**Background**

Air conditioners, pumps and similar outdoor loads need a switch beside them, so that whoever services them can cut the supply and keep it off. We need a weatherproof, wall-mounted rotary isolator, worked by hand. It switches two poles and has no trip; a fuse upstream protects it. Electricians buy it from wholesalers, where it competes in the middle of the price range.

**Goals**

- Carry and switch 63 A at 440 V AC, 50 Hz, category AC-22A of IEC 60947-3.
- Withstand 0.76 kA for one second and a 4 kV impulse.
- A hesitant hand must not be able to hold the contacts barely apart.
- Work with a gloved hand at no more than 50 N.
- Take a padlock with a 5 or 6 mm shackle at OFF, and stay off while locked.
- With a contact welded shut, 150 N on the handle must neither break the drive nor let it be locked at OFF.
- The handle always shows the true state, also after the front has been off for wiring.

**Constraints**

- 100,000 a year.
- At most 200 x 95 x 100 mm, with handle and blanked entries.
- Outdoors in rain and sun, −25 to +40 °C, IP65. About 50 operations a year for 15 years.
- Flat wall, ordinary 4 mm screws.
- Two M25 x 1.5 entries at each end, for glands up to 36 mm across corners, and rear entry for plain 25 mm conduit.
- Copper conductors of 4 to 25 mm², up to 6.5 mm across; incoming and outgoing earth joined inside.
- Opening the enclosure must need a tool, since the supply side stays live.
- The maker is an ordinary low-voltage switchgear firm, with pressing, machining, casting, plastics and rubber moulding, spring making, plating and assembly in house or nearby, and catalogue hardware.

# The design

## What 63 A in a closed box asks for

Four cases size the switch:

- **Continuous current.** I aim at about 3.3 A/mm², so the copper needs 19 mm².
- **Short circuit.** 760 A in 19 mm² is 40 A/mm². One second of that warms copper by about 10 K, so contact pressure matters more than section.
- **Open contacts.** 4 kV calls for about 3 mm of air.
- **A welded contact.** 150 N on the handle, 42 mm from its pivot, sizes the whole drive.

Two 36 mm glands side by side set the width. At 44 mm centres they span 80 mm, so the box is 82 mm wide.

## Layout: the front must lift off the wiring

| Choice | Taken | Alternative | Why it loses |
|---|---|---|---|
| Place of the switch | module in the base, lever in the cover | everything in the cover | four 25 mm² conductors would bend whenever the cover opens |
| Contacts | sprung bridge, two gaps a pole | one moving blade a pole | 4 mm of opening gives one gap, not two, and 63 A needs a hinge contact or braid |
| Drive between halves | two pegs astride a paddle | keyed shaft without free play | must be aligned blind, and ties contact speed to the hand |
| Cover fixing | two screws on the centre line | four corner screws | an M25 thread reaches 34.5 mm from the centre line and the wall's inside is at about 37 mm; a 13.5 mm post has no room |

The module's flange is 69 mm long. That leaves 42 mm at each end, up to the entry threads, for bending conductors.

## Opening faster than the hand

The lever swings 50° between two flanks moulded in the cover. Its fork carries two 4.5 mm pegs, 26 mm from the spindle, and they push a paddle through 56°. The paddle's shaft has three cranks of 8.5 mm. The outer two lift the sliders through 7.5 mm links; the middle one works the opening spring.

At ON, crank and link stand 11° past dead centre. The springs hold the middle crank on a rib in the case: 60 N × 3.6 mm plus 2 × 22 N × 3.5 mm gives 0.37 N m.

The pegs leave the paddle 32° of free way. When the lever pulls it back over dead centre, the springs throw it across, and each tip opens about 2 mm even if the hand stops. Full travel is 5.2 mm: 1.2 mm of contact overtravel and 4.0 mm of gap.

That free way would also let the lever rest in mid swing. A spring leaf that bears on the fork's tail therefore pushes it to the nearer flank, with about 10 N × 12 mm = 0.12 N m.

On closing, the springs resist with at most about 0.4 N m. On a peg 14.5 mm above the shaft that is 28 N, or 17 N at the lever's tip (× 26/42). The leaf adds a few newtons.

## Current path

Each pole runs from terminal to fixed strip, bridge, second strip and terminal. The strips are 9.5 x 2 mm, 19 mm². The bridge keeps 7.55 x 2.5 mm, 18.9 mm², beside its notch. Crowned silver-nickel tips meet under 22 N a bridge, 11 N each.

The poles lie in outer chambers. The middle chamber holds the opening spring and the lid's screws, and nothing live. Each brass terminal has a 7 mm tunnel and an M6 screw. One earth bar with the same tunnel joins both earth wires.

## A lock that blocks the lever

At OFF, a bolt under the lever's nose stands beside a 7 mm hole in the guard wall, and must cross behind that hole to switch on. A 5 mm shackle stops the lever 8° from OFF. The paddle first moves at 18°.

## Keeping water out

The base's rim presses a 3.2 mm gasket into 2.4 mm, a squeeze of 25%. Two eyes on the gasket seal the screw posts, which are blind. The spindle's O-ring has a 1.5 mm cord in a 1.2 mm gap, 20%. Soft caps cover the heads of the wall screws, and flat washers seal the plugs.

## Materials and tooling at 100,000 a year

| Pieces | Material | Process | What it asks of the shape |
|---|---|---|---|
| Base, cover, lever, plugs | PC V0 | injection moulding | draft, 2.5 to 3 mm box walls, cored lever; post threads unscrew, entries are tapped |
| Case, lid, fork | PA6-GF30 V0 | injection moulding | pockets open along the pull |
| Toggle, sliders | PBT-GF30 V0 | injection moulding, side pins for the eyes | little swelling in damp, so running gaps last |
| Cover screws | PA6-GF30 | injection moulding | hollow shank |
| Gasket | silicone | compression moulding | one flat parting face |
| Fixing caps | TPE | injection moulding | lead-in at the mouth |
| Plug washers; label | EPDM; polyester film | die cutting | one thickness |
| Strips, bridges | copper ETP | progressive die | rounded corners on the bridge; two bends in the strip |
| Links, strut; leaf | stainless 304; 301 | progressive die | wide bends in the leaf |
| Contact tips | AgNi | pressing and sintering | plain crowned disc |
| Terminals, earth bar | brass C360 | sawn, drilled, tapped | rectangular section |
| Clamp screws | brass C260 | cold heading, rolled thread | simple slotted head |
| Springs | stainless 304 | coiling | closed ends |

Bought: O-ring, coiled spring pins, M4 screws with spring washers, tapping screws and the fork's washer.

## Order of assembly

1. Braze the tips to strips and bridges; screw the strips under the terminals.
2. Load the sliders with bridge and spring, and pin links, sliders and strut to the toggle on the bench. Add the opening spring.
3. Press the terminals into the case, lower the drive in, and screw the lid on from above.
4. Push the lever with its O-ring through the cover; add leaf, fork, gasket and label.
5. Screw module and earth bar into the base; fit caps and plugs.
6. With lever and toggle both at OFF, lower the cover and tighten its two screws.

## Check against the brief

| Target | Verdict |
|---|---|
| 63 A, 440 V, AC-22A | to be tested; 3.3 A/mm², briefly 3.8 at the bridge's spring pip; loss estimated at 6 W |
| 0.76 kA for 1 s | copper warms about 10 K; contacts to be tested |
| 4 kV impulse | to be tested; the smallest open gap is 3.4 mm, from tip to the strip's crank, twice in series |
| Hesitant hand | opening: about 2 mm by itself, to be tested with worn and dry parts. **Closing: missed**, since the contacts follow the hand; the module needs a snap drive that also throws them shut, its room and hand force still to be worked out |
| 50 N at the handle | about 20 N by calculation without the snap drive; to be worked out with it, then tested |
| Padlock at OFF | 5 and 6 mm shackles fit and block the lever; the bolt's strength is to be tested |
| Welded contact, 150 N | strength to be tested: 242 N on a peg, about 0.5 kN in one slider. **Locking missed:** the plastic drive winds up, and an estimated 50 N push lets a 5 mm shackle in. The parts from fork to slider must be stiffer and, without relying on the snap drive's springs, stop the lever further from OFF; by how much is to be worked out, and tested at 150 N |
| True state shown | **missed** with a contact welded: the lever then rests about 12° short of OFF. The snap drive must send it back towards ON, and leave it no rest in mid swing. If the cover goes on with lever and toggle set differently, the fork's rim, as deep as the pegs, lands on the paddle. Measured from the wall, the paddle's top is at 54.94 mm and the rim's seated place at 51.25 mm, so the cover stays about 3.7 mm open. A rim of 7 mm instead of 9.35 mm would leave 1.3 mm, which play and bending could take up. To be tested with both screws driven hard |
| 200 x 95 x 100 mm | met without the snap drive: 175 x 82 x 88 mm with plugs, which leaves it 12 mm of height to grow |
| IP65 | to be tested |
| 15 years outdoors, 750 operations | to be tested, in sun and from −25 to +40 °C; the PC must be a UV-stabilised grade, not yet named |
| 4 mm wall screws | met: four 4.5 mm pits to pierce, in 8.5 mm wells for the heads |
| Entries and glands | met: four M25, 8 mm between 36 mm glands; two 25.4 mm rear knockouts |
| Conductors and earth | met: 7 mm tunnels for 6.5 mm; for thin wires the 13 mm screws reach the tunnel's floor, 12.5 mm down |
| Tool to open | met: the cover screws' 1.8 mm slots lie under a dish 8.8 mm wide and 1.5 mm deep, where only a blade reaches |
| Middle price | not costed; piece and tool costs at 100,000 a year are to be worked out |

Weak spots still open, of which the snap drive has to end the first two:

- Closing follows the hand, so a slow hand makes a slow contact.
- Near mid swing, friction can balance the lever on the leaf.
- Play and bending of the lid take some of the contact force. What is left is to be worked out, and the lid stiffened if that is too little for 63 A.
- Only two screws, 142 mm apart, press the long sides of the gasket. If water gets in there, the cover's skirt must be stiffer.
- A rear conduit has no room for a locknut, so its seal depends on the installer. The instructions must call for sealant, and the IP65 test must include this entry.

## A locked lever over live wires

The model that follows still lacks the snap drive and the stiffer parts that stop the lever sooner. Both hold up release: without them a padlocked lever can hide closed contacts, and a slow hand can draw an arc.

design.py (build123d, millimetres) builds the pieces and their assembly, and ends with product, the parts list, where each made piece names the folder of its shop programs. Its other words: bodies: what moves as one, the first standing still; joins: how the copies of a body hold; joints: a tree, each at 0 in the pose drawn; holds_by: the pair that keeps a setting, or hand, or load; stops: copies that meet at the end of a range; loops: pins that close a linkage; couples: gears, screws, belts and cables; followers: pushed along until they touch; springs: their two ends; order: each copy with the way it comes from, and how far; show: about six seconds of the product at work; stands: false if it is held, hung or bolted down; mounted: what a wall, door or bench holds; along: threaded on before the wire is fixed; bends: pressed aside as the other moves; yearly: how many are made in a year; spec: the ratings, loads, sizes and flows of such a product. Part 1 of 2:

FILE: design.py
"""Weatherproof lever isolator: two poles, 63 A, 440 V."""
from math import asin, cos, degrees, radians, sin, sqrt, tan

from build123d import *


DRAFT, PLAY, EDGE_R, ROOT_R = 0.5, 0.15, 0.5, 0.9
CUT, KEEP = Mode.SUBTRACT, Mode.INTERSECT

# Base; z = 0 is its back
LENGTH, WIDTH, SEAM, WALL, CORNER = 165, 82, 46.5, 2.5, 3.5
TUB_L, TUB_WALL, TUB_DRAFT = 161.5, 3, 2
RIM_Z, RIM_R, TONGUE_INSET = 49, 5, 1.65
ENTRY_D, ENTRY_PITCH, ENTRY_Y, ENTRY_Z = 25, 1.5, 22, 26  # IEC 60423 conduit thread M25 x 1.5
ENTRY_X, ENTRY_L, PAD_R, COLLAR_R = 83.5, 6.5, 16, 15.5
PAD_SIDE_Z, PAD_MIDDLE_Z, COLLAR_SIDE_Z = 18, 23, 34
POST_X, POST_D, POST_THREAD_L = 71, 13.5, 24
POST_FIN, POST_FIN_ANGLES = 1.9, (-36, 0, 36)
KNOCKOUT_X, KNOCKOUT_D, KNOCKOUT_GROOVE, KNOCKOUT_WEB = 48.5, 25.4, 1.1, 1  # they pass a plain 25 mm conduit
# The installer pierces these wells for 4 mm wall screws; a soft cap then seals and insulates each head
FIXING_X, FIXING_Y, FIXING_D, FIXING_H, FIXING_PIT = 63, 26, 8.5, 3, 4.5
CAP_ROOM, CAP_WALL, CAP_GRIP = 4.5, 1.5, 0.4
WALL_RIB_X, WALL_RIB_Z, LEDGE_ZS = 38.5, 44, (28.5, 19.5)
PLINTH_Z, PLINTH_BOSS_D, CRADLE_Z, RIB = 13, 7, 15, 1.5

# Cover, lever and fork; z = 0 is the cover's face
COVER_H, CROWN_H, CROWN_L, CROWN_W, CROWN_DRAFT = 27.5, 19.5, 161, 77, 3
FACE = SEAM + COVER_H
GROOVE_H, GROOVE_INSETS, ROOM_INSET = 4.9, (1.5, 4), 5.5
GASKET_T, GASKET_INSETS, EYE_D, EYE_NECK = 3.2, (1.5, 3.3), 14.5, 7  # squeezed by a quarter when the skirt seats
NUB_R, NUB_PITCH = 0.9, 28  # nubs on the gasket, squeezed by 0.2, keep it in the groove
PIVOT_Y, SWING = -13.5, 25
V_DEPTH, DISC_R, DISC_GAP = 5, 14.8, 0.4
GUARD_OFFSET, GUARD_NOSE_R, GUARD_T, GUARD_H, BEAD_H = 19, 15.8, 2.8, 9.5, 1
GUARD_END, GUARD_RAMP_END = 0.5, 7
LAND = [(4.8, -34.5), (10.3, -31.3), (13.8, -25.2), (12.9, -26), (9.3, -29), (4.8, -30.9)]
LAND_CORE = (7.8, -32)
MARK_X, MARK_Y, MARK_D, MARK_LINE, MARK_H = 10, 31.5, 7.4, 1.2, 0.3
LOCK_D, LOCK_Z = 7, 3.9
BLADE_W, BLADE_L, BLADE_DRAFT = 8.2, 45, 3.5
TIP_H, TAIL_H, TAIL_L, NOSE_L, NOSE_Z = 11.5, 14, 14, 20.5, GUARD_H + 0.5
# The bolt under the nose stands beside the padlock hole at OFF, and has to cross close behind it to switch on:
# a 5 mm shackle stops the lever 8 degrees from OFF and a 4 mm one at 13; the paddle first moves at 18, the tips meet at 31
BOLT_R, BOLT_TOE, BOLT_Z = 17.5, 4.8, 0.4
WING_H, WING_T, WING_ARC = 9, 1.8, 38
LEVER_Z = 0.3 - V_DEPTH
SPINDLE_D, BEARING_TOP, BEARING_FOOT = 12, -2.6, -10.2
ORING_BORE, ORING_CORD, GLAND_D, GLAND_H = 11.5, 1.5, 14.4, 2.1
FORK_R, FORK_HALF_W, FORK_HEEL, FORK_T, NOTCH_D, NOTCH_Y = 28.5, 24.5, 8.6, 3, 14, 18.5
FORK_TOP, FORK_RIM_T = BEARING_FOOT - 0.2, 3
FORK_HUB_D, FORK_HUB_Z, SPINDLE_END = 16, FORK_TOP - 5.2, FORK_TOP - 3.7
KEY_W, KEY_ROOT = 2.6, 3.3  # four keys of the fork lie in the spindle's end
FORK_WASHER_D, FORK_WASHER_BORE, FORK_WASHER_T = 11, 3.7, 0.8  # ISO 7093
PEG_D, PEG_R, PEG_Z, PEG_GAP = 4.5, 26, -20.5, 0.2
# The fork's tail rides over the hump of a leaf, which presses with 10 to 20 N and throws the lever to either flank
DETENT_R, DETENT_NOSE, LIP_W, LIP_L, LIP_T = 14.5, 1, 6, 18.5, 2
LEAF_SPAN, LEAF_END, LEAF_W, LEAF_T, LEAF_Z, LEAF_BEND = 76, 3, 8, 0.6, -16, 3.6
HUMP_HALF_W, HUMP_ANGLE, LEAF_BOW = 7, 30, 5
LABEL_L, LABEL_W, LABEL_T, LABEL_R, LABEL_X = 35, 15.5, 0.15, 1.5, 53.5

# Cover screws and conduit plugs
SCREW_D, SCREW_PITCH, SCREW_L, SCREW_PLAIN = 10, 1.5, 40, 16  # two diameters of thread in the post
SCREW_HEAD_D, SCREW_HEAD_H, SCREW_DISH_D, WELL_H = 13.4, 6.8, 8.8, 6
PLUG_D, PLUG_T, PLUG_L, PLUG_NECK_D = 30, 2.5, 16, 24
WASHER_T, WASHER_FITTED = 2, 1.6

# Switch module; its origin is the middle of the toggle's shaft, in the seam of case and lid
MODULE_Y, MODULE_Z = 9, 39
POLE, CHAMBER_W, CHAMBER_L = 14.5, 13, 32.4
CASE_L, CASE_W, CASE_WALL, FLANGE_L, FLANGE_W = 63, 45, 1.8, 69, 50
SHELF_Z, FLANGE_TOP, FLANGE_Z, FOOT_Z = -13.5, -14.5, -17, PLINTH_Z - MODULE_Z
SLOPE_X, SLOPE_Z = 19, -8
LUG_X, LUG_Y, LUG_D, LUG_FLOOR = 39, 8, 14, 4
LID_L, LID_H, LID_T, ACCESS_D = 57.5, 9, 2, 7.4
EAR_X, EAR_Y, EAR_D, EAR_HOLE, DOWEL_D = 29.5, POLE / 2, 6, 2.5, 2.6
SHROUD_L, SHROUD_W, SHROUD_H, LEDGE_H, TROUGH_L, TROUGH_SLOPE = 31, 17.2, 20.8, 11, 19.6, 35
POCKET_L, POCKET_W, POCKET_Z, ARCH_R = 15, 3.4, 6, 8
BEARING_D, JOURNAL_L, SHAFT_D, SHAFT_WEB = 7, 2.4, 10, 3.6
PADDLE_L, PADDLE_T, THROW = 15.5, 4.5, 28
CRANK_R, CRANK_W, PAST_CENTRE = 8.5, 8.6, 11
LINK_L, LINK_T, LINK_EYE, LINK_SLOT = 7.5, 1.5, 6.5, 1.9
PIN_D, PIN_BORE, PIN_L, PIN_HOLE = 2.5, 1.8, 12, 2.6  # ISO 8751, sprung into moulded eyes and free in the links
SLIDER_L, SLIDER_W, SLIDER_BAR, SPINE_Y, SPINE_H, SPIGOT_D = 7, 12.1, 3.2, 3.3, 3.7, 4
GUIDE_T, GUIDE_W, GUIDE_TOP, GUIDE_LEAD, FLOOR_Z = 2.2, 2.8, -12, 1.4, -34.6
STRUT_SHOULDER, STRUT_L, STRUT_W, TONGUE_W = 3.5, 25.5, 8.8, 5.2
RIDGE_X, RIDGE_Z, RIDGE_L, RIDGE_T, RIDGE_SLOPE = 2.7, -26, 15.4, 3.2, 18
SHIELD_X, SHIELD_T, SHIELD_Z, MOUTH_W, APRON_Z, STOP_W = 15, 1.8, -16, 7.6, -6.5, 5.2

# Current path, in the module's frame
TERMINAL_X, TERMINAL_TOP, TERMINAL_L, TERMINAL_W, TERMINAL_GRIP = 22.5, -2, 9, 12, 0.06
TUNNEL_D, TUNNEL_DROP = 7, 9  # so far below the top; takes a 25 mm2 conductor
# The clamp screw's flat point (ISO 4753) reaches the tunnel's floor before its thread runs out
CLAMP_D, CLAMP_PITCH, CLAMP_L, CLAMP_LIFT = 6, 1, 13, 3.5
CLAMP_HEAD_D, CLAMP_HEAD_H, CLAMP_SLOT, CLAMP_CHAMFERS = 7, 2.5, (1.2, 1.5), (0.4, 1)
STRIP_T, STRIP_W, STRIP_BEND, STRIP_X, STRIP_Z = 2, 9.5, 1.6, 6.3, -34
JOGGLE_X, JOGGLE_H, JOGGLE_ANGLE, SEAT_X = 15.4, 5, 60, 19
JOINT_D, JOINT_PITCH, JOINT_L, JOINT_HEAD, JOINT_TAP_L, JOINT_DRILL_L = 4, 0.7, 10, (8, 3.1), 8.3, 9.7  # ISO 7045
JOINT_WASHER_D, JOINT_WASHER_BORE, JOINT_WASHER_T, JOINT_HOLE = 7.6, 4.1, 0.9, 4.3  # DIN 127 B
CONTACT_D, CONTACT_T, CONTACT_CROWN, CONTACT_X, OVERTRAVEL = 6, 1.2, 0.2, 9.6, 1.2
BRIDGE_L, BRIDGE_W, BRIDGE_T, PIP_D, PIP_H = 25.4, 8.8, 2.5, 2.5, 1
BRIDGE_R, BRIDGE_NOTCH = 2, (SLIDER_L + 0.5, 0.6)
EARTH_Y, EARTH_L, EARTH_W, EARTH_H, EARTH_SCREW_X = -22.5, 28, 11, 15, 8.5

# Tapping screws, with their pilot and clearance holes
FIX_D, FIX_L, BAR_SCREW_L, FIX_PILOT, FIX_HOLE = 3.5, 13, 25, 3, 3.9
LID_SCREW_D, LID_SCREW_L, LID_SCREW_Z, LID_PILOT, LID_HOLE = 2.9, 13, -1, 2.4, 3.2


def pin_height(angle):
    """Where the link holds the slider when the crank stands so far off dead centre."""
    return -CRANK_R * cos(radians(angle)) - sqrt(LINK_L**2 - (CRANK_R * sin(radians(angle))) ** 2)


CRANK_X, CRANK_Z = -CRANK_R * sin(radians(PAST_CENTRE)), -CRANK_R * cos(radians(PAST_CENTRE))
CRANK_PIN = CRANK_R * sin(radians(THROW - PAST_CENTRE)), -CRANK_R * cos(radians(THROW - PAST_CENTRE))  # paddle upright
PIN_Z = pin_height(PAST_CENTRE)
STROKE = pin_height(2 * THROW - PAST_CENTRE) - PIN_Z  # 5.2: the overtravel and a gap of 4 at each tip
BRIDGE_Z = STRIP_Z + STRIP_T + 2 * CONTACT_T
WINDOW_TOP, WINDOW_FLOOR = -5.9, BRIDGE_Z - OVERTRAVEL - PIN_Z  # from the slider's eye
SEAT_Z, TERMINAL_Z = STRIP_Z + JOGGLE_H, STRIP_Z + JOGGLE_H + STRIP_T
TERMINAL_H, STRIP_END = TERMINAL_TOP - TERMINAL_Z, TERMINAL_X + TERMINAL_L / 2
JOGGLE_RUN = JOGGLE_H / 2 / tan(radians(JOGGLE_ANGLE))
STRIP_LINE = [(STRIP_X, 0), (JOGGLE_X - JOGGLE_RUN, 0), (JOGGLE_X + JOGGLE_RUN, JOGGLE_H), (STRIP_END, JOGGLE_H)]
SEATS_L, UNDER_SHELF = 2 * STRIP_END + 0.6, FLANGE_Z - 0.5
APRON_T = (LID_L - SEATS_L) / 2
# The lever meets its flank with the paddle PEG_GAP short of its stop; the springs take it the rest of the way.
# This leaves the paddle 32 degrees of free way between the pegs: once over dead centre it flies across them,
# and every tip opens by about 2 mm even if the hand holds the lever still.
PEG_REACH = ((FACE + PEG_Z - MODULE_Z) * sin(radians(THROW)) - (PADDLE_T + PEG_D) / 2 - PEG_GAP) / cos(radians(THROW))
PEG_ANGLE = SWING - degrees(asin(PEG_REACH / PEG_R))

# The leaf's middle line, from the spindle: the hump's apex, its foot, and the end of the arm
HUMP_APEX = (DETENT_R * cos(radians(SWING + HUMP_ANGLE)) + DETENT_NOSE + LEAF_T / 2) / cos(radians(HUMP_ANGLE))
HUMP_FOOT = -HUMP_APEX - HUMP_HALF_W * tan(radians(HUMP_ANGLE))
LEAF_SEAT = HUMP_FOOT + (LEAF_SPAN / 2 - HUMP_HALF_W) * tan(radians(LEAF_BOW))
LEAF_ARM = [(HUMP_HALF_W, HUMP_FOOT), (LEAF_SPAN / 2 + LEAF_END, LEAF_SEAT + LEAF_END * tan(radians(LEAF_BOW)))]
LEAF_LINE = [*[(-x, y) for x, y in reversed(LEAF_ARM)], (0, -HUMP_APEX), *LEAF_ARM]

# The strut's corners and their radii: eye, shoulder for the spring, pointed tongue
STRUT_SIDE = [(2.5, -LINK_EYE / 2, 3.2), (STRUT_W / 2, STRUT_SHOULDER, 0.5), (TONGUE_W / 2 + 0.2, STRUT_SHOULDER, 0.2),
              (TONGUE_W / 2, STRUT_L - 5, 1), (1.2, STRUT_L, 1)]
STRUT_OUTLINE = STRUT_SIDE + [(-x, y, r) for x, y, r in reversed(STRUT_SIDE)]

# Springs: 22 N on each bridge; the opening spring, in the middle chamber, has 60 N at ON and 38 N at OFF
CRANK, RIDGE = Vector(CRANK_X, 0, CRANK_Z), Vector(RIDGE_X, 0, RIDGE_Z)
STRUT_WAY = (RIDGE - CRANK).normalized()
SHOULDER = CRANK + STRUT_WAY * STRUT_SHOULDER
CONTACT_SPRING = dict(wire=0.8, outer=6, active_coils=3, free_length=8.1,
                      fitted_length=round(PIN_Z + WINDOW_TOP - BRIDGE_Z - BRIDGE_T, 2))
OPENING_SPRING = dict(wire=1.2, outer=8.2, active_coils=5, free_length=20.4, fitted_length=round((SHOULDER - RIDGE).length, 2))


def mirrored(x, y):
    """A point and its mirror images about both axes."""
    return sorted({(i * x, j * y) for i in (1, -1) for j in (1, -1)})


MIDDLE, PIVOT = [(0, 0)], [(0, PIVOT_Y)]
POSTS, POLES, FIXINGS = mirrored(POST_X, 0), mirrored(0, POLE), mirrored(FIXING_X, FIXING_Y)
FLANKS = {side: Pos(0, PIVOT_Y) * Rot(Z=-side * SWING) for side in (-1, 1)}
ENTRIES = [Rot(Z=turn) * Pos(ENTRY_X, y, ENTRY_Z) * Rot(Y=90) for turn in (0, 180) for y in (-ENTRY_Y, ENTRY_Y)]
ENTRY_PAIR = [(-ENTRY_Y, ENTRY_Z), (ENTRY_Y, ENTRY_Z)]
LUGS = [(-LUG_X, LUG_Y), (LUG_X, LUG_Y)]
TERMINALS, LID_SCREWS = mirrored(TERMINAL_X, POLE), mirrored(TERMINAL_X, 0)
KEYS = [Rot(Z=turn) * Pos(KEY_ROOT + SPINDLE_D / 4, 0) for turn in range(0, 360, 90)]
EARS = [(-EAR_X, -EAR_Y), (EAR_X, EAR_Y)]


def lean(height, draft=DRAFT):
    """How far a drafted face leans over its height."""
    return abs(height) * tan(radians(draft))


def drafted(outline, z0, z1, draft=DRAFT, mode=Mode.ADD):
    """Extrudes an outline from z0, where it is widest, to z1."""
    extrude(outline.moved(Pos(Z=z0)), z1 - z0, taper=draft, mode=mode)


def block(length, width, z0, z1, at=MIDDLE, r=0, draft=DRAFT, mode=Mode.ADD):
    """Drafted rectangular pads or pockets."""
    with BuildSketch() as plan, Locations(at):
        RectangleRounded(length, width, r) if r else Rectangle(length, width)
    drafted(plan.sketch, z0, z1, draft, mode)


def boss(d, z0, z1, at=MIDDLE, draft=DRAFT, mode=Mode.ADD):
    """Drafted round bosses or holes."""
    with BuildSketch() as plan, Locations(at):
        Circle(d / 2)
    drafted(plan.sketch, z0, z1, draft, mode)


def rim(outer, inner):
    """A band round the box, between two distances from its outside."""
    with BuildSketch() as band:
        for inset, mode in ((outer, Mode.ADD), (inner, CUT)):
            RectangleRounded(LENGTH - 2 * inset, WIDTH - 2 * inset, RIM_R - inset, mode=mode)
    return band.sketch


def vee(offset, back, nose=0, disc=0):
    """The V that the lever sweeps, its sides offset from the blade's middle; it ends in a nose or a disc."""
    apex = PIVOT_Y - offset / sin(radians(SWING))
    half = (back - apex) * tan(radians(SWING))
    with BuildSketch() as plan:
        Polygon((0, apex), (half, back), (-half, back), align=None)
        if disc:
            with Locations(PIVOT):
                Circle(disc)
        fillet([v for v in plan.vertices() if v.Y < back - 1 and abs(v.Y - PIVOT_Y) > 1], nose or 2)
    return plan.sketch


def base_moulding():
    with BuildPart() as room:
        block(LENGTH - 2 * TUB_WALL, WIDTH - 2 * TUB_WALL, SEAM, WALL, r=RIM_R - TUB_WALL, draft=TUB_DRAFT)
        with BuildSketch(Plane.YZ):  # collars that lengthen the entry threads
            Rectangle(WIDTH, 2 * COLLAR_SIDE_Z)
            with Locations((0, PAD_MIDDLE_Z + WALL)):
                Rectangle(2 * ENTRY_Y, SEAM, align=(Align.CENTER, Align.MIN), mode=CUT)
            with Locations(ENTRY_PAIR):
                Circle(COLLAR_R)
        extrude(amount=LENGTH, both=True, mode=CUT)
        between = 2 * (ENTRY_X - ENTRY_L + lean(SEAM - ENTRY_Z, TUB_DRAFT))
        block(between, WIDTH - 2 * TUB_WALL, SEAM, WALL, r=TUB_WALL, draft=TUB_DRAFT)
        fillet(room.edges().group_by(Axis.Z)[0], ROOT_R)
    with BuildPart() as base:
        with BuildSketch(Plane.YZ):
            foot = WIDTH / 2 - lean(SEAM, TUB_DRAFT)
            Polygon((-foot, 0), (foot, 0), (WIDTH / 2, SEAM), (-WIDTH / 2, SEAM), align=None)
        extrude(amount=LENGTH / 2, both=True)
        fillet(base.edges().group_by(Axis.Z)[1], CORNER)
        with BuildSketch(Plane.YZ):  # the ends step in below the entries
            with Locations((0, SEAM)):
                Rectangle(2 * WIDTH, 2 * (SEAM - PAD_SIDE_Z))
            Rectangle(2 * ENTRY_Y, 2 * PAD_MIDDLE_Z, mode=CUT)
        extrude(amount=LENGTH, both=True, mode=KEEP)
        block(TUB_L, WIDTH, SEAM, 0, r=WALL, draft=TUB_DRAFT)
        fillet(base.edges().group_by(Axis.Z)[0], EDGE_R)
        with BuildSketch(Plane.YZ), Locations(ENTRY_PAIR):
            Circle(PAD_R)
        extrude(amount=ENTRY_X, both=True)
        add(room, mode=CUT)
        drafted(rim(TONGUE_INSET, TUB_WALL), SEAM, RIM_Z)
        with BuildSketch(Plane.YZ), Locations(ENTRY_PAIR):
            Circle((ENTRY_D - ENTRY_PITCH) / 2 - PLAY)
        extrude(amount=LENGTH, both=True, mode=CUT)

        # Knockouts: grooves, with bridges that feed the melt across
        with BuildSketch(Plane.XY.offset(WALL)), Locations(mirrored(KNOCKOUT_X, 0)):
            Circle(KNOCKOUT_D / 2)
            Circle(KNOCKOUT_D / 2 - KNOCKOUT_GROOVE, mode=CUT)
            Rectangle(3, 2 * KNOCKOUT_D, mode=CUT)
        extrude(amount=KNOCKOUT_WEB - WALL, mode=CUT)
        boss(FIXING_D + 2 * RIB, WALL, WALL + FIXING_H, FIXINGS)
        boss(FIXING_D, WALL + FIXING_H, WALL, FIXINGS, mode=CUT)
        boss(FIXING_PIT, WALL, KNOCKOUT_WEB, FIXINGS, mode=CUT)

        # Ribbed posts for the cover screws; they are blind, so water in the wells stays outside
        boss(POST_D + 2 * lean(RIM_Z - WALL), WALL, RIM_Z, POSTS)
        block(4, WALL, PAD_MIDDLE_Z + 1, SEAM, mirrored(POST_X + POST_D / 2 + 1, 0))
        fins = [Rot(Z=end) * Pos(-POST_X, 0) * Rot(Z=turn) * Pos(POST_D / 2, 0) for end in (0, 180) for turn in POST_FIN_ANGLES]
        block(2 * POST_FIN, POST_FIN, WALL, RIM_Z - 1, fins)
        boss(SCREW_D - SCREW_PITCH, RIM_Z, WALL, POSTS, mode=CUT)
        boss(SCREW_D, RIM_Z, RIM_Z - POST_THREAD_L, POSTS, draft=0, mode=CUT)

        # Ribs on the long walls, with two ledges between them behind the module
        inside = foot - TUB_WALL
        block(2.2, 4.2, WALL, WALL_RIB_Z, mirrored(WALL_RIB_X, inside))
        for step, z in enumerate(LEDGE_ZS):
            block(2 * WALL_RIB_X, 2 + step, WALL, z, [(0, inside + 0.8)])

        # Plinths for the module's lugs and a cradle for the earth bar
        plinths = [(x, MODULE_Y + y) for x, y in LUGS]
        boss(LUG_D, KNOCKOUT_WEB, PLINTH_Z, plinths)
        boss(LUG_D - 2 * RIB, PLINTH_Z, WALL, plinths, mode=CUT)
        bar = [(0, EARTH_Y)]
        block(EARTH_L + 4.4, EARTH_W + 4.4, WALL, CRADLE_Z, bar, r=2)  # its rim takes the clamp screws' torque
        block(EARTH_L + 0.4, EARTH_W + 0.4, CRADLE_Z, WALL, bar, mode=CUT)
        block(1.8, EARTH_W + 2, WALL, PLINTH_Z, [(-EARTH_SCREW_X, EARTH_Y), (EARTH_SCREW_X, EARTH_Y)])
        boss(PLINTH_BOSS_D + 2 * lean(PLINTH_Z), WALL, PLINTH_Z, plinths + bar)
        boss(FIX_PILOT, PLINTH_Z, 2, plinths + bar, mode=CUT)
    return base.part


def make_base():
    with BuildPart() as base:
        add(base_moulding())
        with Locations(ENTRIES):  # a core on a slide cannot unscrew here, so the entries are tapped
            Hole(ENTRY_D / 2, ENTRY_L + 1)
    return base.part


def make_fixing_cap():
    bore = FIXING_D + 2 * RIB - CAP_GRIP
    with BuildPart() as cap:
        boss(bore + 2 * CAP_WALL, 0, CAP_ROOM + CAP_WALL)
        fillet(cap.edges().group_by(Axis.Z)[-1], CAP_WALL)
        boss(bore, 0, CAP_ROOM, mode=CUT)
        boss(bore + 2 * CAP_GRIP, 0, 1, draft=45, mode=CUT)
    return cap.part


def make_cover():
    stop = BLADE_W / 2 + lean(LEVER_Z, 1)
    eye_z = GROOVE_H - COVER_H
    with BuildPart() as room:
        block(LENGTH - 2 * ROOM_INSET, WIDTH - 2 * ROOM_INSET, -COVER_H, -WALL, r=2, draft=TUB_DRAFT)
        fillet(room.edges().group_by(Axis.Z)[-1], ROOT_R)
        drafted(vee(stop + WALL, WIDTH, disc=DISC_R + DISC_GAP + WALL), 0, -V_DEPTH - WALL, 1, CUT)
    with BuildPart() as guard:  # a wall round the hub that runs out as two beads
        drafted(vee(GUARD_OFFSET, CROWN_W / 2 - 1.6, GUARD_NOSE_R), 0, GUARD_H, 1)
        drafted(vee(GUARD_OFFSET - GUARD_T + lean(GUARD_H, 1), WIDTH, GUARD_NOSE_R - GUARD_T), GUARD_H, 0, 1, CUT)
        with BuildSketch():  # the land that the lever's nose covers at OFF
            Polygon(*LAND, align=None)
        extrude(amount=GUARD_H, taper=1)
        with BuildSketch(*[flank * Plane.YZ.offset(side * GUARD_OFFSET).location for side, flank in FLANKS.items()]):
            with BuildLine():
                ramp = [(GUARD_END - 2, GUARD_H), (GUARD_END, GUARD_H), (GUARD_RAMP_END, BEAD_H), (WIDTH, BEAD_H)]
                FilletPolyline(*ramp, radius=2.5)
                Polyline(ramp[-1], (WIDTH, GUARD_H + 5), (GUARD_END, GUARD_H + 5), ramp[0])
            make_face()
        extrude(amount=GUARD_T + 1, both=True, mode=CUT)
        crest = [e for face in guard.faces() if face.normal_at().Z > 0.5 for e in face.edges()]
        fillet([e for e in crest if crest.count(e) == 1], EDGE_R)
    with BuildPart() as cover:
        block(LENGTH, WIDTH, -COVER_H, -CROWN_H, r=CORNER)
        fillet(cover.edges().group_by(Axis.Z)[-1], 1.2)
        block(CROWN_L, CROWN_W, -CROWN_H, 0, r=2, draft=CROWN_DRAFT)
        drafted(vee(stop, WIDTH, disc=DISC_R + DISC_GAP), 0, -V_DEPTH, 1, CUT)  # its flanks stop the lever
        fillet(cover.edges().group_by(Axis.Z)[-1], EDGE_R)
        add(guard)
        add(room, mode=CUT)
        with BuildSketch(Plane.XZ.offset(WIDTH / 2)), Locations((0, LOCK_Z)):  # for a padlock's shackle
            Circle(LOCK_D / 2)
        extrude(amount=-10, mode=CUT)
        boss(2.4, -WALL, GUARD_H - 2, [LAND_CORE], mode=CUT)

        # Gasket groove; its inner lip is short, and open at the gasket's eyes
        drafted(rim(*GROOVE_INSETS), -COVER_H, eye_z, mode=CUT)
        block(LENGTH - 2 * TUB_WALL, WIDTH - 2 * TUB_WALL, -COVER_H, eye_z - GASKET_T, mode=CUT)
        block(4, EYE_NECK + 2, -COVER_H, eye_z, mirrored(LENGTH / 2 - ROOM_INSET, 0), mode=CUT)

        # Screw wells
        boss(EYE_D + 2.4, -WALL, eye_z, POSTS, draft=1)
        block(1.9, EYE_D + 8, -WALL, eye_z + 3, POSTS)
        boss(SCREW_HEAD_D + 2.4, 0, 0.4, POSTS, draft=20)
        boss(SCREW_HEAD_D + 0.5, 0.4, -WELL_H, POSTS, mode=CUT)
        boss(SCREW_D + 0.8, eye_z, -WELL_H, POSTS, mode=CUT)

        # Spindle bearing, with the O-ring's gland and its lead-in on top
        boss(GLAND_D + 3.6, -V_DEPTH, BEARING_TOP, PIVOT)
        boss(FORK_HUB_D + 1, -V_DEPTH, BEARING_FOOT, PIVOT)
        boss(SPINDLE_D + 0.2, BEARING_FOOT, BEARING_TOP, PIVOT, draft=0, mode=CUT)
        boss(GLAND_D, BEARING_TOP, BEARING_TOP - GLAND_H, PIVOT, draft=0, mode=CUT)
        boss(GLAND_D + 0.5, BEARING_TOP, BEARING_TOP - 1, PIVOT, draft=30, mode=CUT)

        # Posts with a seat for each end of the leaf
        seats = [Pos(0, PIVOT_Y + LEAF_SEAT - LEAF_T / 2) * Pos(x, 0) for x, _ in mirrored(LEAF_SPAN / 2, 0)]
        block(5, 3.6, -WALL, LEAF_Z, [seat * Pos(x, 0) for seat, x in zip(seats, (-2.4, 2.4))])
        block(2 * LEAF_END + 0.6, 3 + lean(LEAF_W), LEAF_Z, LEAF_Z + LEAF_W, [seat * Pos(0, 1.5) for seat in seats], mode=CUT)

        # Position marks on the flanks: a ring for open, a bar for closed
        with BuildSketch():
            with Locations(FLANKS[-1] * Pos(-MARK_X, MARK_Y)):
                Circle(MARK_D / 2)
                Circle(MARK_D / 2 - MARK_LINE, mode=CUT)
            with Locations(FLANKS[1] * Pos(MARK_X, MARK_Y)):
                Rectangle(MARK_D, MARK_LINE)
        extrude(amount=MARK_H)
    return cover.part


def make_gasket():
    with BuildPart() as gasket:
        with BuildSketch():
            add(rim(*GASKET_INSETS))
            with GridLocations(NUB_PITCH, WIDTH - 2 * GASKET_INSETS[1], 6, 2):
                Circle(NUB_R)
            with GridLocations(LENGTH - 2 * GASKET_INSETS[1], 2 * NUB_PITCH, 2, 2):
                Circle(NUB_R)
            with Locations(mirrored(LENGTH / 2 - ROOM_INSET, 0)):
                Rectangle(5, EYE_NECK)
            with Locations(POSTS):  # the eyes seal the posts against the screw wells
                Circle(EYE_D / 2)
                Circle(SCREW_D / 2, mode=CUT)
        extrude(amount=GASKET_T)
    return gasket.part


def make_lever():
    with BuildPart() as wing:  # blanks the padlock hole at ON
        with BuildSketch(Plane.YZ):
            Polygon((-TAIL_L, 0), (WING_T - TAIL_L, 0), (WING_T - TAIL_L - 0.2, WING_H), (0.2 - TAIL_L, WING_H), align=None)
        revolve(revolution_arc=90)
        split(bisect_by=Plane(Rot(Z=WING_ARC) * Pos(Z=WING_H) * Rot(Y=55)), keep=Keep.BOTTOM)
    with BuildPart() as bolt:
        with BuildSketch():
            Polygon((-BOLT_TOE, -BOLT_R - 1), (3.1, -BOLT_R - 1), (3.1, -10), (-3.1, -10), (-BOLT_TOE, 1.5 - BOLT_R), align=None)
            Circle(BOLT_R, mode=KEEP)
        extrude(amount=NOSE_Z, taper=DRAFT)
        block(2 * BLADE_W, BLADE_W, 0, BOLT_Z, [(0, -TAIL_L - BLADE_W / 2)], draft=0, mode=CUT)  # clears the cover's face
    with BuildPart() as lever:
        with BuildSketch(Plane.YZ):
            Polygon((-TAIL_L, LEVER_Z), (BLADE_L, LEVER_Z), (BLADE_L - 3, TIP_H), (3.5 - NOSE_L, TAIL_H),
                    (0.1 - NOSE_L, NOSE_Z + 1.5), (-NOSE_L, NOSE_Z), (-TAIL_L, NOSE_Z), align=None)
        extrude(amount=BLADE_W, both=True)
        block(BLADE_W, 3 * BLADE_L, LEVER_Z, TAIL_H + 1, draft=BLADE_DRAFT, mode=KEEP)
        fillet([e for e in lever.edges() if e.center().Z > NOSE_Z + 1.6 or (e.center().Y > DISC_R and e.center().Z > 0)], 1)
        boss(2 * DISC_R, LEVER_Z, 0, draft=1)
        add(wing)
        add(bolt)
        boss(2 * DISC_R - 4, LEVER_Z, -WALL, mode=CUT)  # the disc hoods the bearing
        boss(SPINDLE_D, -WALL, SPINDLE_END)
        block(SPINDLE_D / 2, KEY_W + 0.1, SPINDLE_END, FORK_TOP + 0.1, KEYS, mode=CUT)
        boss(FIX_PILOT, SPINDLE_END, TAIL_H - 3, mode=CUT)
        for y0, y1, top in ((2 - TAIL_L, -6.2, TAIL_H), (6.2, BLADE_L - 4.5, TIP_H)):  # the blade is cored from below
            block(BLADE_W - 4.2, y1 - y0, LEVER_Z, top - 2, [(0, (y0 + y1) / 2)], draft=BLADE_DRAFT, mode=CUT)
    return lever.part


def make_fork():
    corner_y, under = sqrt(FORK_R**2 - FORK_HALF_W**2), FORK_TOP - FORK_T
    pegs = [Rot(Z=side * PEG_ANGLE) * Pos(0, PEG_R) for side in (-1, 1)]
    peg_x, lip_z = pegs[0].position.X, LEAF_Z - 2 * PLAY
    with BuildPart() as fork:
        boss(PEG_D + 2 * lean(PEG_Z - under), under, PEG_Z - PEG_D / 2, pegs)  # they straddle the paddle
        fillet(fork.edges().group_by(Axis.Z)[0], PEG_D / 2 - 0.1)
        with BuildSketch(Plane.XY.offset(FORK_TOP)) as plate:
            with BuildLine():
                side = [(FORK_HALF_W, corner_y), (3.5, -FORK_HEEL)]
                Polyline(*side, *[(-x, y) for x, y in reversed(side)])
                ThreePointArc((-FORK_HALF_W, corner_y), (0, FORK_R), side[0])
            make_face()
            with Locations((0, NOTCH_Y)):
                Circle(NOTCH_D / 2, mode=CUT)
                Rectangle(2 * peg_x - PEG_D - 0.5, FORK_R, align=(Align.CENTER, Align.MIN), mode=CUT)
            fillet([v for v in plate.vertices() if v.Y > 0 and abs(v.Y - NOTCH_Y) > 1], 1)
        extrude(amount=FORK_T, dir=(0, 0, -1))
        # A rim along the arc backs each peg; as deep as they are, it lands on a paddle set the other way and holds the cover open
        with BuildSketch(Plane.XY.offset(under)):
            Circle(FORK_R)
            Circle(FORK_R - FORK_RIM_T, mode=CUT)
            with Locations((0, corner_y + 1)):
                Rectangle(2 * FORK_R, FORK_R, align=(Align.CENTER, Align.MIN), mode=KEEP)
            Rectangle(2 * peg_x + 1, 3 * FORK_R, mode=CUT)
        extrude(amount=PEG_Z - PEG_D / 2 - under, taper=DRAFT)
        boss(FORK_HUB_D, under, FORK_HUB_Z, draft=20)

        # The tail, with a lip that keeps the leaf in its seats
        with BuildSketch(Plane.XY.offset(lip_z)) as tail:
            Polygon((0, -DETENT_R - DETENT_NOSE / sin(radians(10))), (2.4, -6.7), (-2.4, -6.7), align=None)
            fillet(tail.vertices().sort_by(Axis.Y)[0], DETENT_NOSE)
        extrude(amount=FORK_TOP - lip_z, taper=DRAFT)
        block(LIP_W, LIP_L - FORK_HEEL, lip_z, lip_z - LIP_T, [(0, -(LIP_L + FORK_HEEL) / 2)], r=EDGE_R)
        with BuildSketch():
            Circle(SPINDLE_D / 2 - 0.05)
            with Locations(KEYS):
                Rectangle(SPINDLE_D / 2 - 0.2, KEY_W, mode=CUT)
        extrude(amount=SPINDLE_END, mode=CUT)
        boss(FIX_HOLE, SPINDLE_END, FORK_HUB_Z, mode=CUT)  # for the screw into the spindle
    return fork.part


def make_detent_leaf():
    """As fitted, its arms bowed by LEAF_BOW."""
    with BuildPart() as leaf:
        with BuildSketch():
            with BuildLine():
                FilletPolyline(*LEAF_LINE, radius=LEAF_BEND + LEAF_T / 2)
            trace(line_width=LEAF_T)
        extrude(amount=LEAF_W, dir=(0, 0, 1))
    return leaf.part


def make_cover_screw():
    with BuildPart() as screw:
        boss(SCREW_HEAD_D, 0, SCREW_HEAD_H)
        fillet(screw.edges().group_by(Axis.Z)[-1], EDGE_R)
        boss(SCREW_D + 2 * lean(SCREW_PLAIN), 0, -SCREW_PLAIN)
        boss(SCREW_D, -SCREW_PLAIN, -SCREW_L, draft=0)
        chamfer(screw.edges().group_by(Axis.Z)[0], 0.9)
        boss(SCREW_DISH_D, SCREW_HEAD_H, SCREW_HEAD_H - 1.5, draft=10, mode=CUT)
        boss(1.2, SCREW_HEAD_H - 1.5, SCREW_HEAD_H, PolarLocations(SCREW_DISH_D / 2 + 0.1, 6, 30).locations, draft=5)
        block(7.6, 1.8, SCREW_HEAD_H, SCREW_HEAD_H - 3.7, mode=CUT)
        boss(5.2, -SCREW_L, 1.4, mode=CUT)
    return screw.part


def make_plug():
    with BuildPart() as plug:
        boss(PLUG_D, 0, PLUG_T, draft=2)
        fillet(plug.edges().group_by(Axis.Z)[-1], 0.7)
        boss(PLUG_NECK_D, 0, -WASHER_FITTED, draft=0)  # the thread's relief keeps the washer
        boss(ENTRY_D, -WASHER_FITTED, -PLUG_L, draft=0)
        chamfer(plug.edges().group_by(Axis.Z)[0], 0.8)
        boss(ENTRY_D - 2 * WALL, -PLUG_L, 0, mode=CUT)
        block(11, 1.2, PLUG_T, PLUG_T - 1.4, mode=CUT)
    return plug.part


def make_ring(outer, inner, height):
    with BuildPart() as ring:
        with BuildSketch():
            Circle(outer / 2)
            Circle(inner / 2, mode=CUT)
        extrude(amount=height)
    return ring.part


def make_plug_washer():
    return make_ring(PLUG_D, PLUG_NECK_D, WASHER_T)


def make_label():
    with BuildPart() as label:
        block(LABEL_W, LABEL_L, 0, LABEL_T, r=LABEL_R, draft=0)
    return label.part


def bearings():
    """The toggle runs on its two end journals; its baffles clear the partitions."""
    with BuildSketch(Plane.XZ) as journal:
        Circle(BEARING_D / 2)
    extrude(journal.sketch, FLANGE_W / 2, both=True, mode=CUT)
    with BuildSketch(Plane.XZ) as baffle:
        Circle(SHAFT_D / 2 + 2 * PLAY)
    extrude(baffle.sketch, POLE, both=True, mode=CUT)


def make_case():
    tub_l = SEATS_L + 2 * CASE_WALL
    with BuildPart() as case:
        block(CASE_L, CASE_W + 2 * lean(FLANGE_TOP), FLANGE_TOP, 0)
        block(FLANGE_L, FLANGE_W, FLANGE_Z, FLANGE_TOP, r=1.5)
        block(FLANGE_L, CASE_W, FLANGE_Z, FOOT_Z)
        block(tub_l, CASE_W, FLANGE_Z, FLOOR_Z - RIB)
        for z in (SHELF_Z, FOOT_Z):
            boss(LUG_D, FLANGE_Z, z, LUGS)
        boss(LUG_D - 5, SHELF_Z, FOOT_Z + LUG_FLOOR, LUGS, mode=CUT)
        boss(FIX_HOLE, SHELF_Z, FOOT_Z, LUGS, draft=0, mode=CUT)
        hollow = (FLANGE_L - tub_l) / 2 - CASE_WALL
        block(hollow, CASE_W - 2 * CASE_WALL, FOOT_Z, UNDER_SHELF, mirrored((tub_l + hollow) / 2, 0), mode=CUT)

        # The middle chamber has nothing live in it: it takes the opening spring and the lid's screws
        block(CHAMBER_L, CHAMBER_W, 0, FLOOR_Z, mode=CUT)
        block(CASE_L + 0.4, CHAMBER_W, 0, FLANGE_TOP, mode=CUT)
        boss(EAR_D + 2 * lean(FLANGE_TOP), FLANGE_TOP, 0, mirrored(EAR_X, EAR_Y))
        boss(DOWEL_D, 0, FLANGE_TOP, mirrored(EAR_X, EAR_Y), mode=CUT)
        block(TERMINAL_L, CHAMBER_W, FLOOR_Z - RIB, UNDER_SHELF, LID_SCREWS, mode=CUT)
        boss(PLINTH_BOSS_D, FLANGE_TOP, LID_SCREW_Z - LID_T, LID_SCREWS)
        boss(LID_PILOT + 0.1, LID_SCREW_Z - LID_T, FLANGE_TOP - 1, LID_SCREWS, mode=CUT)

        # The spring rocks on a ridge, and its strut slides through it
        with BuildSketch(Plane.XZ), Locations((RIDGE_X, RIDGE_Z)):
            half = [(RIDGE_L / 2 + 0.1, FLOOR_Z - RIDGE_Z), (RIDGE_L / 2, -lean(RIDGE_L / 2, RIDGE_SLOPE))]
            Polygon(*half, (0, 0), *[(-x, z) for x, z in reversed(half)], align=None)
        extrude(amount=CHAMBER_W / 2, both=True)
        block(RIDGE_L - 2 * WALL, CHAMBER_W - 1, FLOOR_Z - RIB, RIDGE_Z - RIDGE_T, [(RIDGE_X, 0)], mode=CUT)
        with BuildSketch(Plane.XZ), Locations((RIDGE_X, RIDGE_Z - RIDGE_T / 2)):
            Trapezoid(TONGUE_W + 2.1, RIDGE_T + 0.2, 75)
        extrude(amount=LINK_SLOT / 2, both=True, mode=CUT)

        # Ribs stop the middle crank at ON and OFF
        for side, angle in ((-1, -PAST_CENTRE), (1, 2 * THROW - PAST_CENTRE)):
            x, z = CRANK_R * sin(radians(angle)), -CRANK_R * cos(radians(angle))
            x += side * ((LINK_EYE + WALL) / 2 - lean(z - FLOOR_Z))
            block(WALL, STOP_W, FLOOR_Z, z + 1.5, [(x, y) for _, y in mirrored(0, (POLE - STOP_W) / 2)])

        # Each pole: a chamber, a bed for the strips, and at each end a socket that grips the terminal's foot
        block(CHAMBER_L, CHAMBER_W, 0, STRIP_Z, POLES, mode=CUT)
        block(2 * STRIP_X, CHAMBER_W, 0, FLOOR_Z, POLES, mode=CUT)
        block(2 * (SEAT_X + lean(SEAT_Z)), STRIP_W + 2 * lean(STRIP_Z) + 0.2, 0, STRIP_Z, POLES, mode=CUT)
        taper = 2 * lean(TERMINAL_Z) - TERMINAL_GRIP
        block(TERMINAL_L + taper, TERMINAL_W + taper, 0, SEAT_Z, TERMINALS, mode=CUT)
        boss(JOINT_HEAD[0] + 0.6, SEAT_Z, STRIP_Z, TERMINALS, mode=CUT)
        block(TERMINAL_L, MOUTH_W, 0, FLANGE_TOP, mirrored(EAR_X, POLE), mode=CUT)  # too narrow for a finger
        with BuildSketch(Plane.XZ.offset(CASE_W / 2), Plane.XZ.offset(-CASE_W / 2)):
            Polygon((SLOPE_X, 0), (CASE_L / 2, SLOPE_Z), (CASE_L / 2, 0), align=None)
            mirror(about=Plane.YZ)
        extrude(amount=5, both=True, mode=CUT)

        # Slider guides with a lead-in, and ribs that back the lid's shields
        guide_x, guide_y = (SLIDER_L + GUIDE_T) / 2 + 0.1, (BRIDGE_W + GUIDE_W) / 2 + 2 * PLAY
        guides = mirrored(guide_x, POLE - guide_y) + mirrored(guide_x, POLE + guide_y)
        block(GUIDE_T, GUIDE_W, FLOOR_Z, GUIDE_TOP, guides)
        slim = 2 * lean(GUIDE_TOP - FLOOR_Z)
        block(GUIDE_T - slim, GUIDE_W - slim, GUIDE_TOP, GUIDE_TOP + GUIDE_LEAD, guides, draft=25)
        rib_x = SHIELD_X - (SHIELD_T + CASE_WALL) / 2
        block(CASE_WALL, GUIDE_W, STRIP_Z, GUIDE_TOP, [at for y in (-1, 1) for at in mirrored(rib_x, POLE + y * CHAMBER_W / 2)])
        bearings()
    return case.part


def make_lid():
    roof = LID_H - LID_T
    dowels = [(x, -y) for x, y in EARS]
    with BuildPart() as trough:  # it passes over the paddle in either position
        with BuildSketch(Plane.XZ):
            half = [(TROUGH_L / 2 + lean(z - roof, TROUGH_SLOPE), z) for z in (roof, LEDGE_H)]
            half += [(SHROUD_L, LEDGE_H), (SHROUD_L, SHROUD_H + 1)]
            Polygon(*half, *[(-x, z) for x, z in reversed(half)], align=None)
        extrude(amount=SHROUD_W, both=True)
        block(SHROUD_L + 1, CHAMBER_W + 2 * lean(SHROUD_H + 1 - 2 * roof), SHROUD_H + 1, roof, mode=KEEP)
    with BuildPart() as lid:
        with BuildSketch(Plane.XZ):  # the shroud beside the paddle
            with BuildLine():
                end = [(SHROUD_L / 2 - 2.5, SHROUD_H - 2.5), (SHROUD_L / 2 - 0.2, LID_H + 5), (SHROUD_L / 2, LID_H)]
                Polyline(*end, *[(-x, z) for x, z in reversed(end)])
                ThreePointArc((-end[0][0], end[0][1]), (0, SHROUD_H), end[0])
            make_face()
        extrude(amount=SHROUD_W, both=True)
        block(LID_L, SHROUD_W, LID_H, SHROUD_H + 1, mode=KEEP)
        block(LID_L, CASE_W, 0, LID_H, r=2.2)
        fillet(lid.faces().filter_by(Plane.XY).sort_by(Axis.Z)[-1].outer_wire().edges(), EDGE_R)
        block(SEATS_L, CHAMBER_W, 0, roof, POLES + MIDDLE, r=0.8, mode=CUT)
        add(trough, mode=CUT)

        # Tubes that lead the screwdriver and clamp the terminals on their seats; the middle two are wells for the lid's screws
        boss(ACCESS_D + 3.2, roof, TERMINAL_TOP, TERMINALS)
        boss(ACCESS_D + 2 * lean(LID_H), LID_H, TERMINAL_TOP, TERMINALS, mode=CUT)
        boss(ACCESS_D + 3.2, roof, LID_SCREW_Z - LID_T, LID_SCREWS)
        boss(ACCESS_D + 2 * lean(LID_H), LID_H, LID_SCREW_Z, LID_SCREWS, mode=CUT)
        boss(LID_HOLE, LID_SCREW_Z - LID_T, LID_SCREW_Z, LID_SCREWS, mode=CUT)

        # An apron covers each terminal above its tunnel; a shield behind it stops the conductor and keeps the arc off it
        block(APRON_T, MOUTH_W - 2 * PLAY, 0, APRON_Z, mirrored((LID_L - APRON_T) / 2, POLE))
        block(SHIELD_T + 2 * lean(roof), POLE, roof, 0, mirrored(SHIELD_X, POLE))
        block(SHIELD_T, CHAMBER_W - 0.4, 0, SHIELD_Z, mirrored(SHIELD_X, POLE))

        # An arch over each crank, cored from above
        block(POCKET_L + 2.6, POLE, roof, POCKET_Z - 1.3, POLES)
        with Locations(POLES):
            Cylinder(ARCH_R - 1.3, CHAMBER_W - 0.4, rotation=(90, 0, 0), mode=CUT)
        with BuildSketch(*[Plane.XZ.offset(y + side * (POCKET_W / 2 + 0.7)) for _, y in POLES for side in (-1, 1)]):
            with Locations((0, LID_H)):
                Rectangle(POCKET_L, 2 * (LID_H - POCKET_Z))
            Circle(ARCH_R, mode=CUT)
        extrude(amount=POCKET_W / 2, both=True, mode=CUT)

        boss(EAR_D, 0, LID_H, EARS)
        boss(EAR_HOLE, LID_H, 0, EARS, mode=CUT)
        boss(4.4, 0, LID_H - 3, dowels)
        boss(DOWEL_D - 0.1, 0, -3, dowels)  # they line up the halves of the bearings
        bearings()
    return lid.part


def make_toggle():
    """The shaft lies along y and the paddle points up. Each of its three cranks is a clevis."""
    inside = POLE + CHAMBER_W / 2 - 0.2
    with BuildPart() as toggle:
        with BuildSketch(Plane.XZ):  # a cross between the journals
            Rectangle(SHAFT_D, SHAFT_WEB)
            Rectangle(SHAFT_WEB, SHAFT_D)
            Circle(SHAFT_D / 2 - 0.1, mode=KEEP)
        extrude(amount=inside, both=True)
        with Locations(mirrored(0, (CASE_W - JOURNAL_L) / 2)):
            Cylinder(BEARING_D / 2 - PLAY, JOURNAL_L, rotation=(90, 0, 0))
        with Locations(mirrored(0, POLE / 2)):  # baffles between the chambers
            Cylinder(SHAFT_D / 2, JOURNAL_L, rotation=(90, 0, 0))
        with BuildSketch(Plane.XZ):
            SlotCenterPoint((0, (PADDLE_L + SHAFT_WEB) / 2), (0, PADDLE_L), PADDLE_T)
        extrude(amount=CHAMBER_W / 2 - 0.25, both=True)
        cheek = (CRANK_W - LINK_SLOT) / 2
        with BuildSketch(*[Plane.XZ.offset(y + side) for y in (-POLE, 0, POLE) for side in (-CRANK_W / 2, LINK_SLOT / 2)]):
            Circle(SHAFT_D / 2)
            SlotCenterPoint(Vector(CRANK_PIN) / 2, CRANK_PIN, LINK_EYE)
            with Locations(CRANK_PIN):
                Circle(PIN_D / 2, mode=CUT)
        extrude(amount=cheek)
    return toggle.part


def make_link():
    """Its origin is the crank's pin, and it reaches along y; so does the strut."""
    with BuildPart() as link:
        with BuildSketch():
            SlotCenterPoint((0, LINK_L / 2), (0, 0), LINK_EYE)
            with Locations((0, 0), (0, LINK_L)):
                Circle(PIN_HOLE / 2, mode=CUT)
        extrude(amount=LINK_T)
    return link.part


def make_strut():
    with BuildPart() as strut:
        with BuildSketch() as blank:
            Polygon(*[(x, y) for x, y, _ in STRUT_OUTLINE], align=None)
            for x, y, r in STRUT_OUTLINE:
                fillet(blank.vertices().sort_by_distance((x, y))[0], r)
            Circle(PIN_HOLE / 2, mode=CUT)
        extrude(amount=LINK_T)
    return strut.part


def make_pin():
    return make_ring(PIN_D, PIN_BORE, PIN_L)


def make_slider():
    """A closed frame under a clevis; its origin is the pin. The bridge goes in at the window's top and drops onto the spine."""
    foot, side, spine_top = WINDOW_FLOOR - SLIDER_BAR, BRIDGE_W / 2 + PLAY, WINDOW_FLOOR + SPINE_H
    with BuildPart() as slider:
        with BuildSketch(Plane.YZ) as frame:
            with Locations((0, foot)):
                Rectangle(SLIDER_W, SLIDER_L - foot, align=(Align.CENTER, Align.MIN))
            chamfer(frame.vertices().group_by(Axis.Y)[0], 0.8)
            Polygon((-side, WINDOW_FLOOR), (SPINE_Y, WINDOW_FLOOR), (SPINE_Y, spine_top), (side, spine_top),
                    (side, WINDOW_TOP), (-side, WINDOW_TOP), align=None, mode=CUT)
            fillet(frame.vertices().filter_by_position(Axis.Y, WINDOW_TOP - 0.1, 0), 1)
            with Locations((0, SLIDER_L / 2)):
                RectangleRounded(LINK_SLOT, 2 * SLIDER_L, 0.4, mode=CUT)
        extrude(amount=SLIDER_L / 2, both=True, taper=DRAFT)
        with BuildSketch(Plane.XZ):
            Rectangle(2 * SLIDER_L, 2 * SLIDER_L, align=(Align.CENTER, Align.MIN))
            Circle(SLIDER_L / 2, mode=CUT)
            Circle(PIN_D / 2)
        extrude(amount=SLIDER_W, both=True, mode=CUT)
        boss(SPIGOT_D, WINDOW_TOP + 0.1, WINDOW_TOP - PIP_H, draft=5)  # centres the spring
    return slider.part


def make_bridge():
    with BuildPart() as bridge:
        with BuildSketch() as blank:
            RectangleRounded(BRIDGE_L, BRIDGE_W, BRIDGE_R)
            with Locations((0, SPINE_Y - PLAY)):  # the notch rides on the slider's spine
                Rectangle(BRIDGE_NOTCH[0], BRIDGE_W, align=(Align.CENTER, Align.MIN), mode=CUT)
            fillet(blank.vertices().filter_by_position(Axis.X, -SLIDER_L, SLIDER_L), BRIDGE_NOTCH[1])
        extrude(amount=BRIDGE_T)
        boss(PIP_D, BRIDGE_T, BRIDGE_T + PIP_H, draft=0)  # half-sheared pip for the spring
        boss(PIP_D, 0, PIP_H, draft=0, mode=CUT)
    return bridge.part


def make_fixed_strip():
    """Cranked up from its contact to the terminal's foot; x runs from the middle of the pole."""
    with BuildPart() as strip:
        with BuildSketch(Plane.XZ):
            with BuildLine():
                FilletPolyline(*STRIP_LINE, radius=STRIP_BEND + STRIP_T / 2)
            trace(line_width=STRIP_T)
        extrude(amount=STRIP_W / 2, both=True)
        with Locations((TERMINAL_X, 0)):
            Hole(JOINT_HOLE / 2)
    return strip.part


def make_contact_tip():
    """Crowned, so that a pair never meets on an edge."""
    edge = CONTACT_D / 2, CONTACT_T - CONTACT_CROWN
    with BuildPart() as tip:
        with BuildSketch(Plane.XZ):
            with BuildLine():
                Polyline((0, CONTACT_T), (0, 0), (CONTACT_D / 2, 0), edge)
                TangentArc((0, CONTACT_T), edge, tangent=(1, 0))
            make_face()
        revolve()
    return tip.part


def make_terminal():
    tunnel_z, core = TERMINAL_H - TUNNEL_DROP, JOINT_D - JOINT_PITCH
    with BuildPart() as terminal:
        block(TERMINAL_L, TERMINAL_W, 0, TERMINAL_H, draft=0)
        with Locations((0, 0, tunnel_z)):
            Cylinder(TUNNEL_D / 2, TERMINAL_L, rotation=(0, 90, 0), mode=CUT)
        boss(CLAMP_D, TERMINAL_H, tunnel_z, draft=0, mode=CUT)
        boss(JOINT_D, 0, JOINT_TAP_L, draft=0, mode=CUT)  # the strip is screwed under its foot
        boss(core, 0, JOINT_DRILL_L, draft=0, mode=CUT)
        boss(core, JOINT_DRILL_L, JOINT_DRILL_L + 0.9, draft=59, mode=CUT)
    return terminal.part


def make_earth_bar():
    """The tunnel runs through, so each conductor goes in as far as the fixing screw."""
    tunnel_z = EARTH_H - TUNNEL_DROP
    with BuildPart() as bar:
        block(EARTH_L, EARTH_W, 0, EARTH_H, draft=0)
        with Locations((0, 0, tunnel_z)):
            Cylinder(TUNNEL_D / 2, EARTH_L, rotation=(0, 90, 0), mode=CUT)
        boss(CLAMP_D, EARTH_H, tunnel_z, mirrored(EARTH_SCREW_X, 0), draft=0, mode=CUT)
        Hole(FIX_HOLE / 2)
    return bar.part


def make_clamp_screw():
    with BuildPart() as screw:
        boss(CLAMP_HEAD_D, 0, CLAMP_HEAD_H, draft=0)
        chamfer(screw.edges().group_by(Axis.Z)[-1], CLAMP_CHAMFERS[0])
        boss(CLAMP_D, 0, -CLAMP_L, draft=0)
        chamfer(screw.edges().group_by(Axis.Z)[0], CLAMP_CHAMFERS[1])
        block(CLAMP_HEAD_D + 1, CLAMP_SLOT[0], CLAMP_HEAD_H, CLAMP_HEAD_H - CLAMP_SLOT[1], draft=0, mode=CUT)
    return screw.part

def make_spring(wire, outer, fitted_length, **_):
    return make_ring(outer, outer - 2 * wire, fitted_length)


def make_contact_spring():
    return make_spring(**CONTACT_SPRING)


def make_opening_spring():
    return make_spring(**OPENING_SPRING)


def make_fork_washer():
    return make_ring(FORK_WASHER_D, FORK_WASHER_BORE, FORK_WASHER_T)


def make_joint_washer():
    with BuildPart() as washer:  # pressed flat
        add(make_ring(JOINT_WASHER_D, JOINT_WASHER_BORE, JOINT_WASHER_T))
        block(JOINT_WASHER_D / 2, 0.3, 0, JOINT_WASHER_T, [(JOINT_WASHER_D / 2, 0)], draft=0, mode=CUT)
    return washer.part


def make_joint_screw():
    across, head = JOINT_HEAD
    with BuildPart() as screw:
        boss(across, 0, head, draft=0)
        fillet(screw.edges().group_by(Axis.Z)[-1], head / 2)
        boss(JOINT_D, 0, -JOINT_L, draft=0)
        chamfer(screw.edges().group_by(Axis.Z)[0], 0.45)
        for size in ((JOINT_D, 0.9), (0.9, JOINT_D)):  # cross recess
            block(*size, head, 0.4 * head, draft=0, mode=CUT)
    return screw.part


def make_o_ring():
    with BuildPart() as ring:
        Torus((ORING_BORE + ORING_CORD) / 2, ORING_CORD / 2)
    return ring.part


def make_tapping_screw(d, length):
    head = 0.83 * d
    with BuildPart() as screw:
        with BuildSketch(Plane.XZ) as side:
            Polygon((0, -length), (0.1 * d, -length), (d / 2, 0.8 * d - length), (d / 2, 0),
                    (0.95 * d, 0), (0.95 * d, head), (0, head), align=None)
            fillet(side.vertices().sort_by_distance((d, head))[0], 0.35 * d)
        revolve()
        for size in ((d, 0.22 * d), (0.22 * d, d)):  # cross recess
            block(*size, head, 0.4 * head, draft=0, mode=CUT)
    return screw.part


def hung(toward):
    """The place of a plate that hangs on a crank's pin and points at a spot."""
    way = (Vector(toward) - CRANK).normalized()
    return Plane(CRANK, (way.Z, 0, -way.X), (0, -1, 0)).location * Pos(Z=-LINK_T / 2)


MODULE = Pos(0, MODULE_Y, MODULE_Z)
SPINDLE = Pos(0, PIVOT_Y, FACE) * Rot(Z=-SWING)
EARTH = Pos(0, EARTH_Y, PLINTH_Z)
CHAMBERS = [MODULE * Pos(0, y) for _, y in POLES]
POLE_ENDS = [chamber * Rot(Z=turn) for chamber in CHAMBERS for turn in (0, 180)]

if __name__ == "__main__":
    plug, plug_washer, cover_screw = make_plug(), make_plug_washer(), make_cover_screw()
    link, slider, bridge, tip = make_link(), make_slider(), make_bridge(), make_contact_tip()
    strip, terminal, clamp_screw = make_fixed_strip(), make_terminal(), make_clamp_screw()
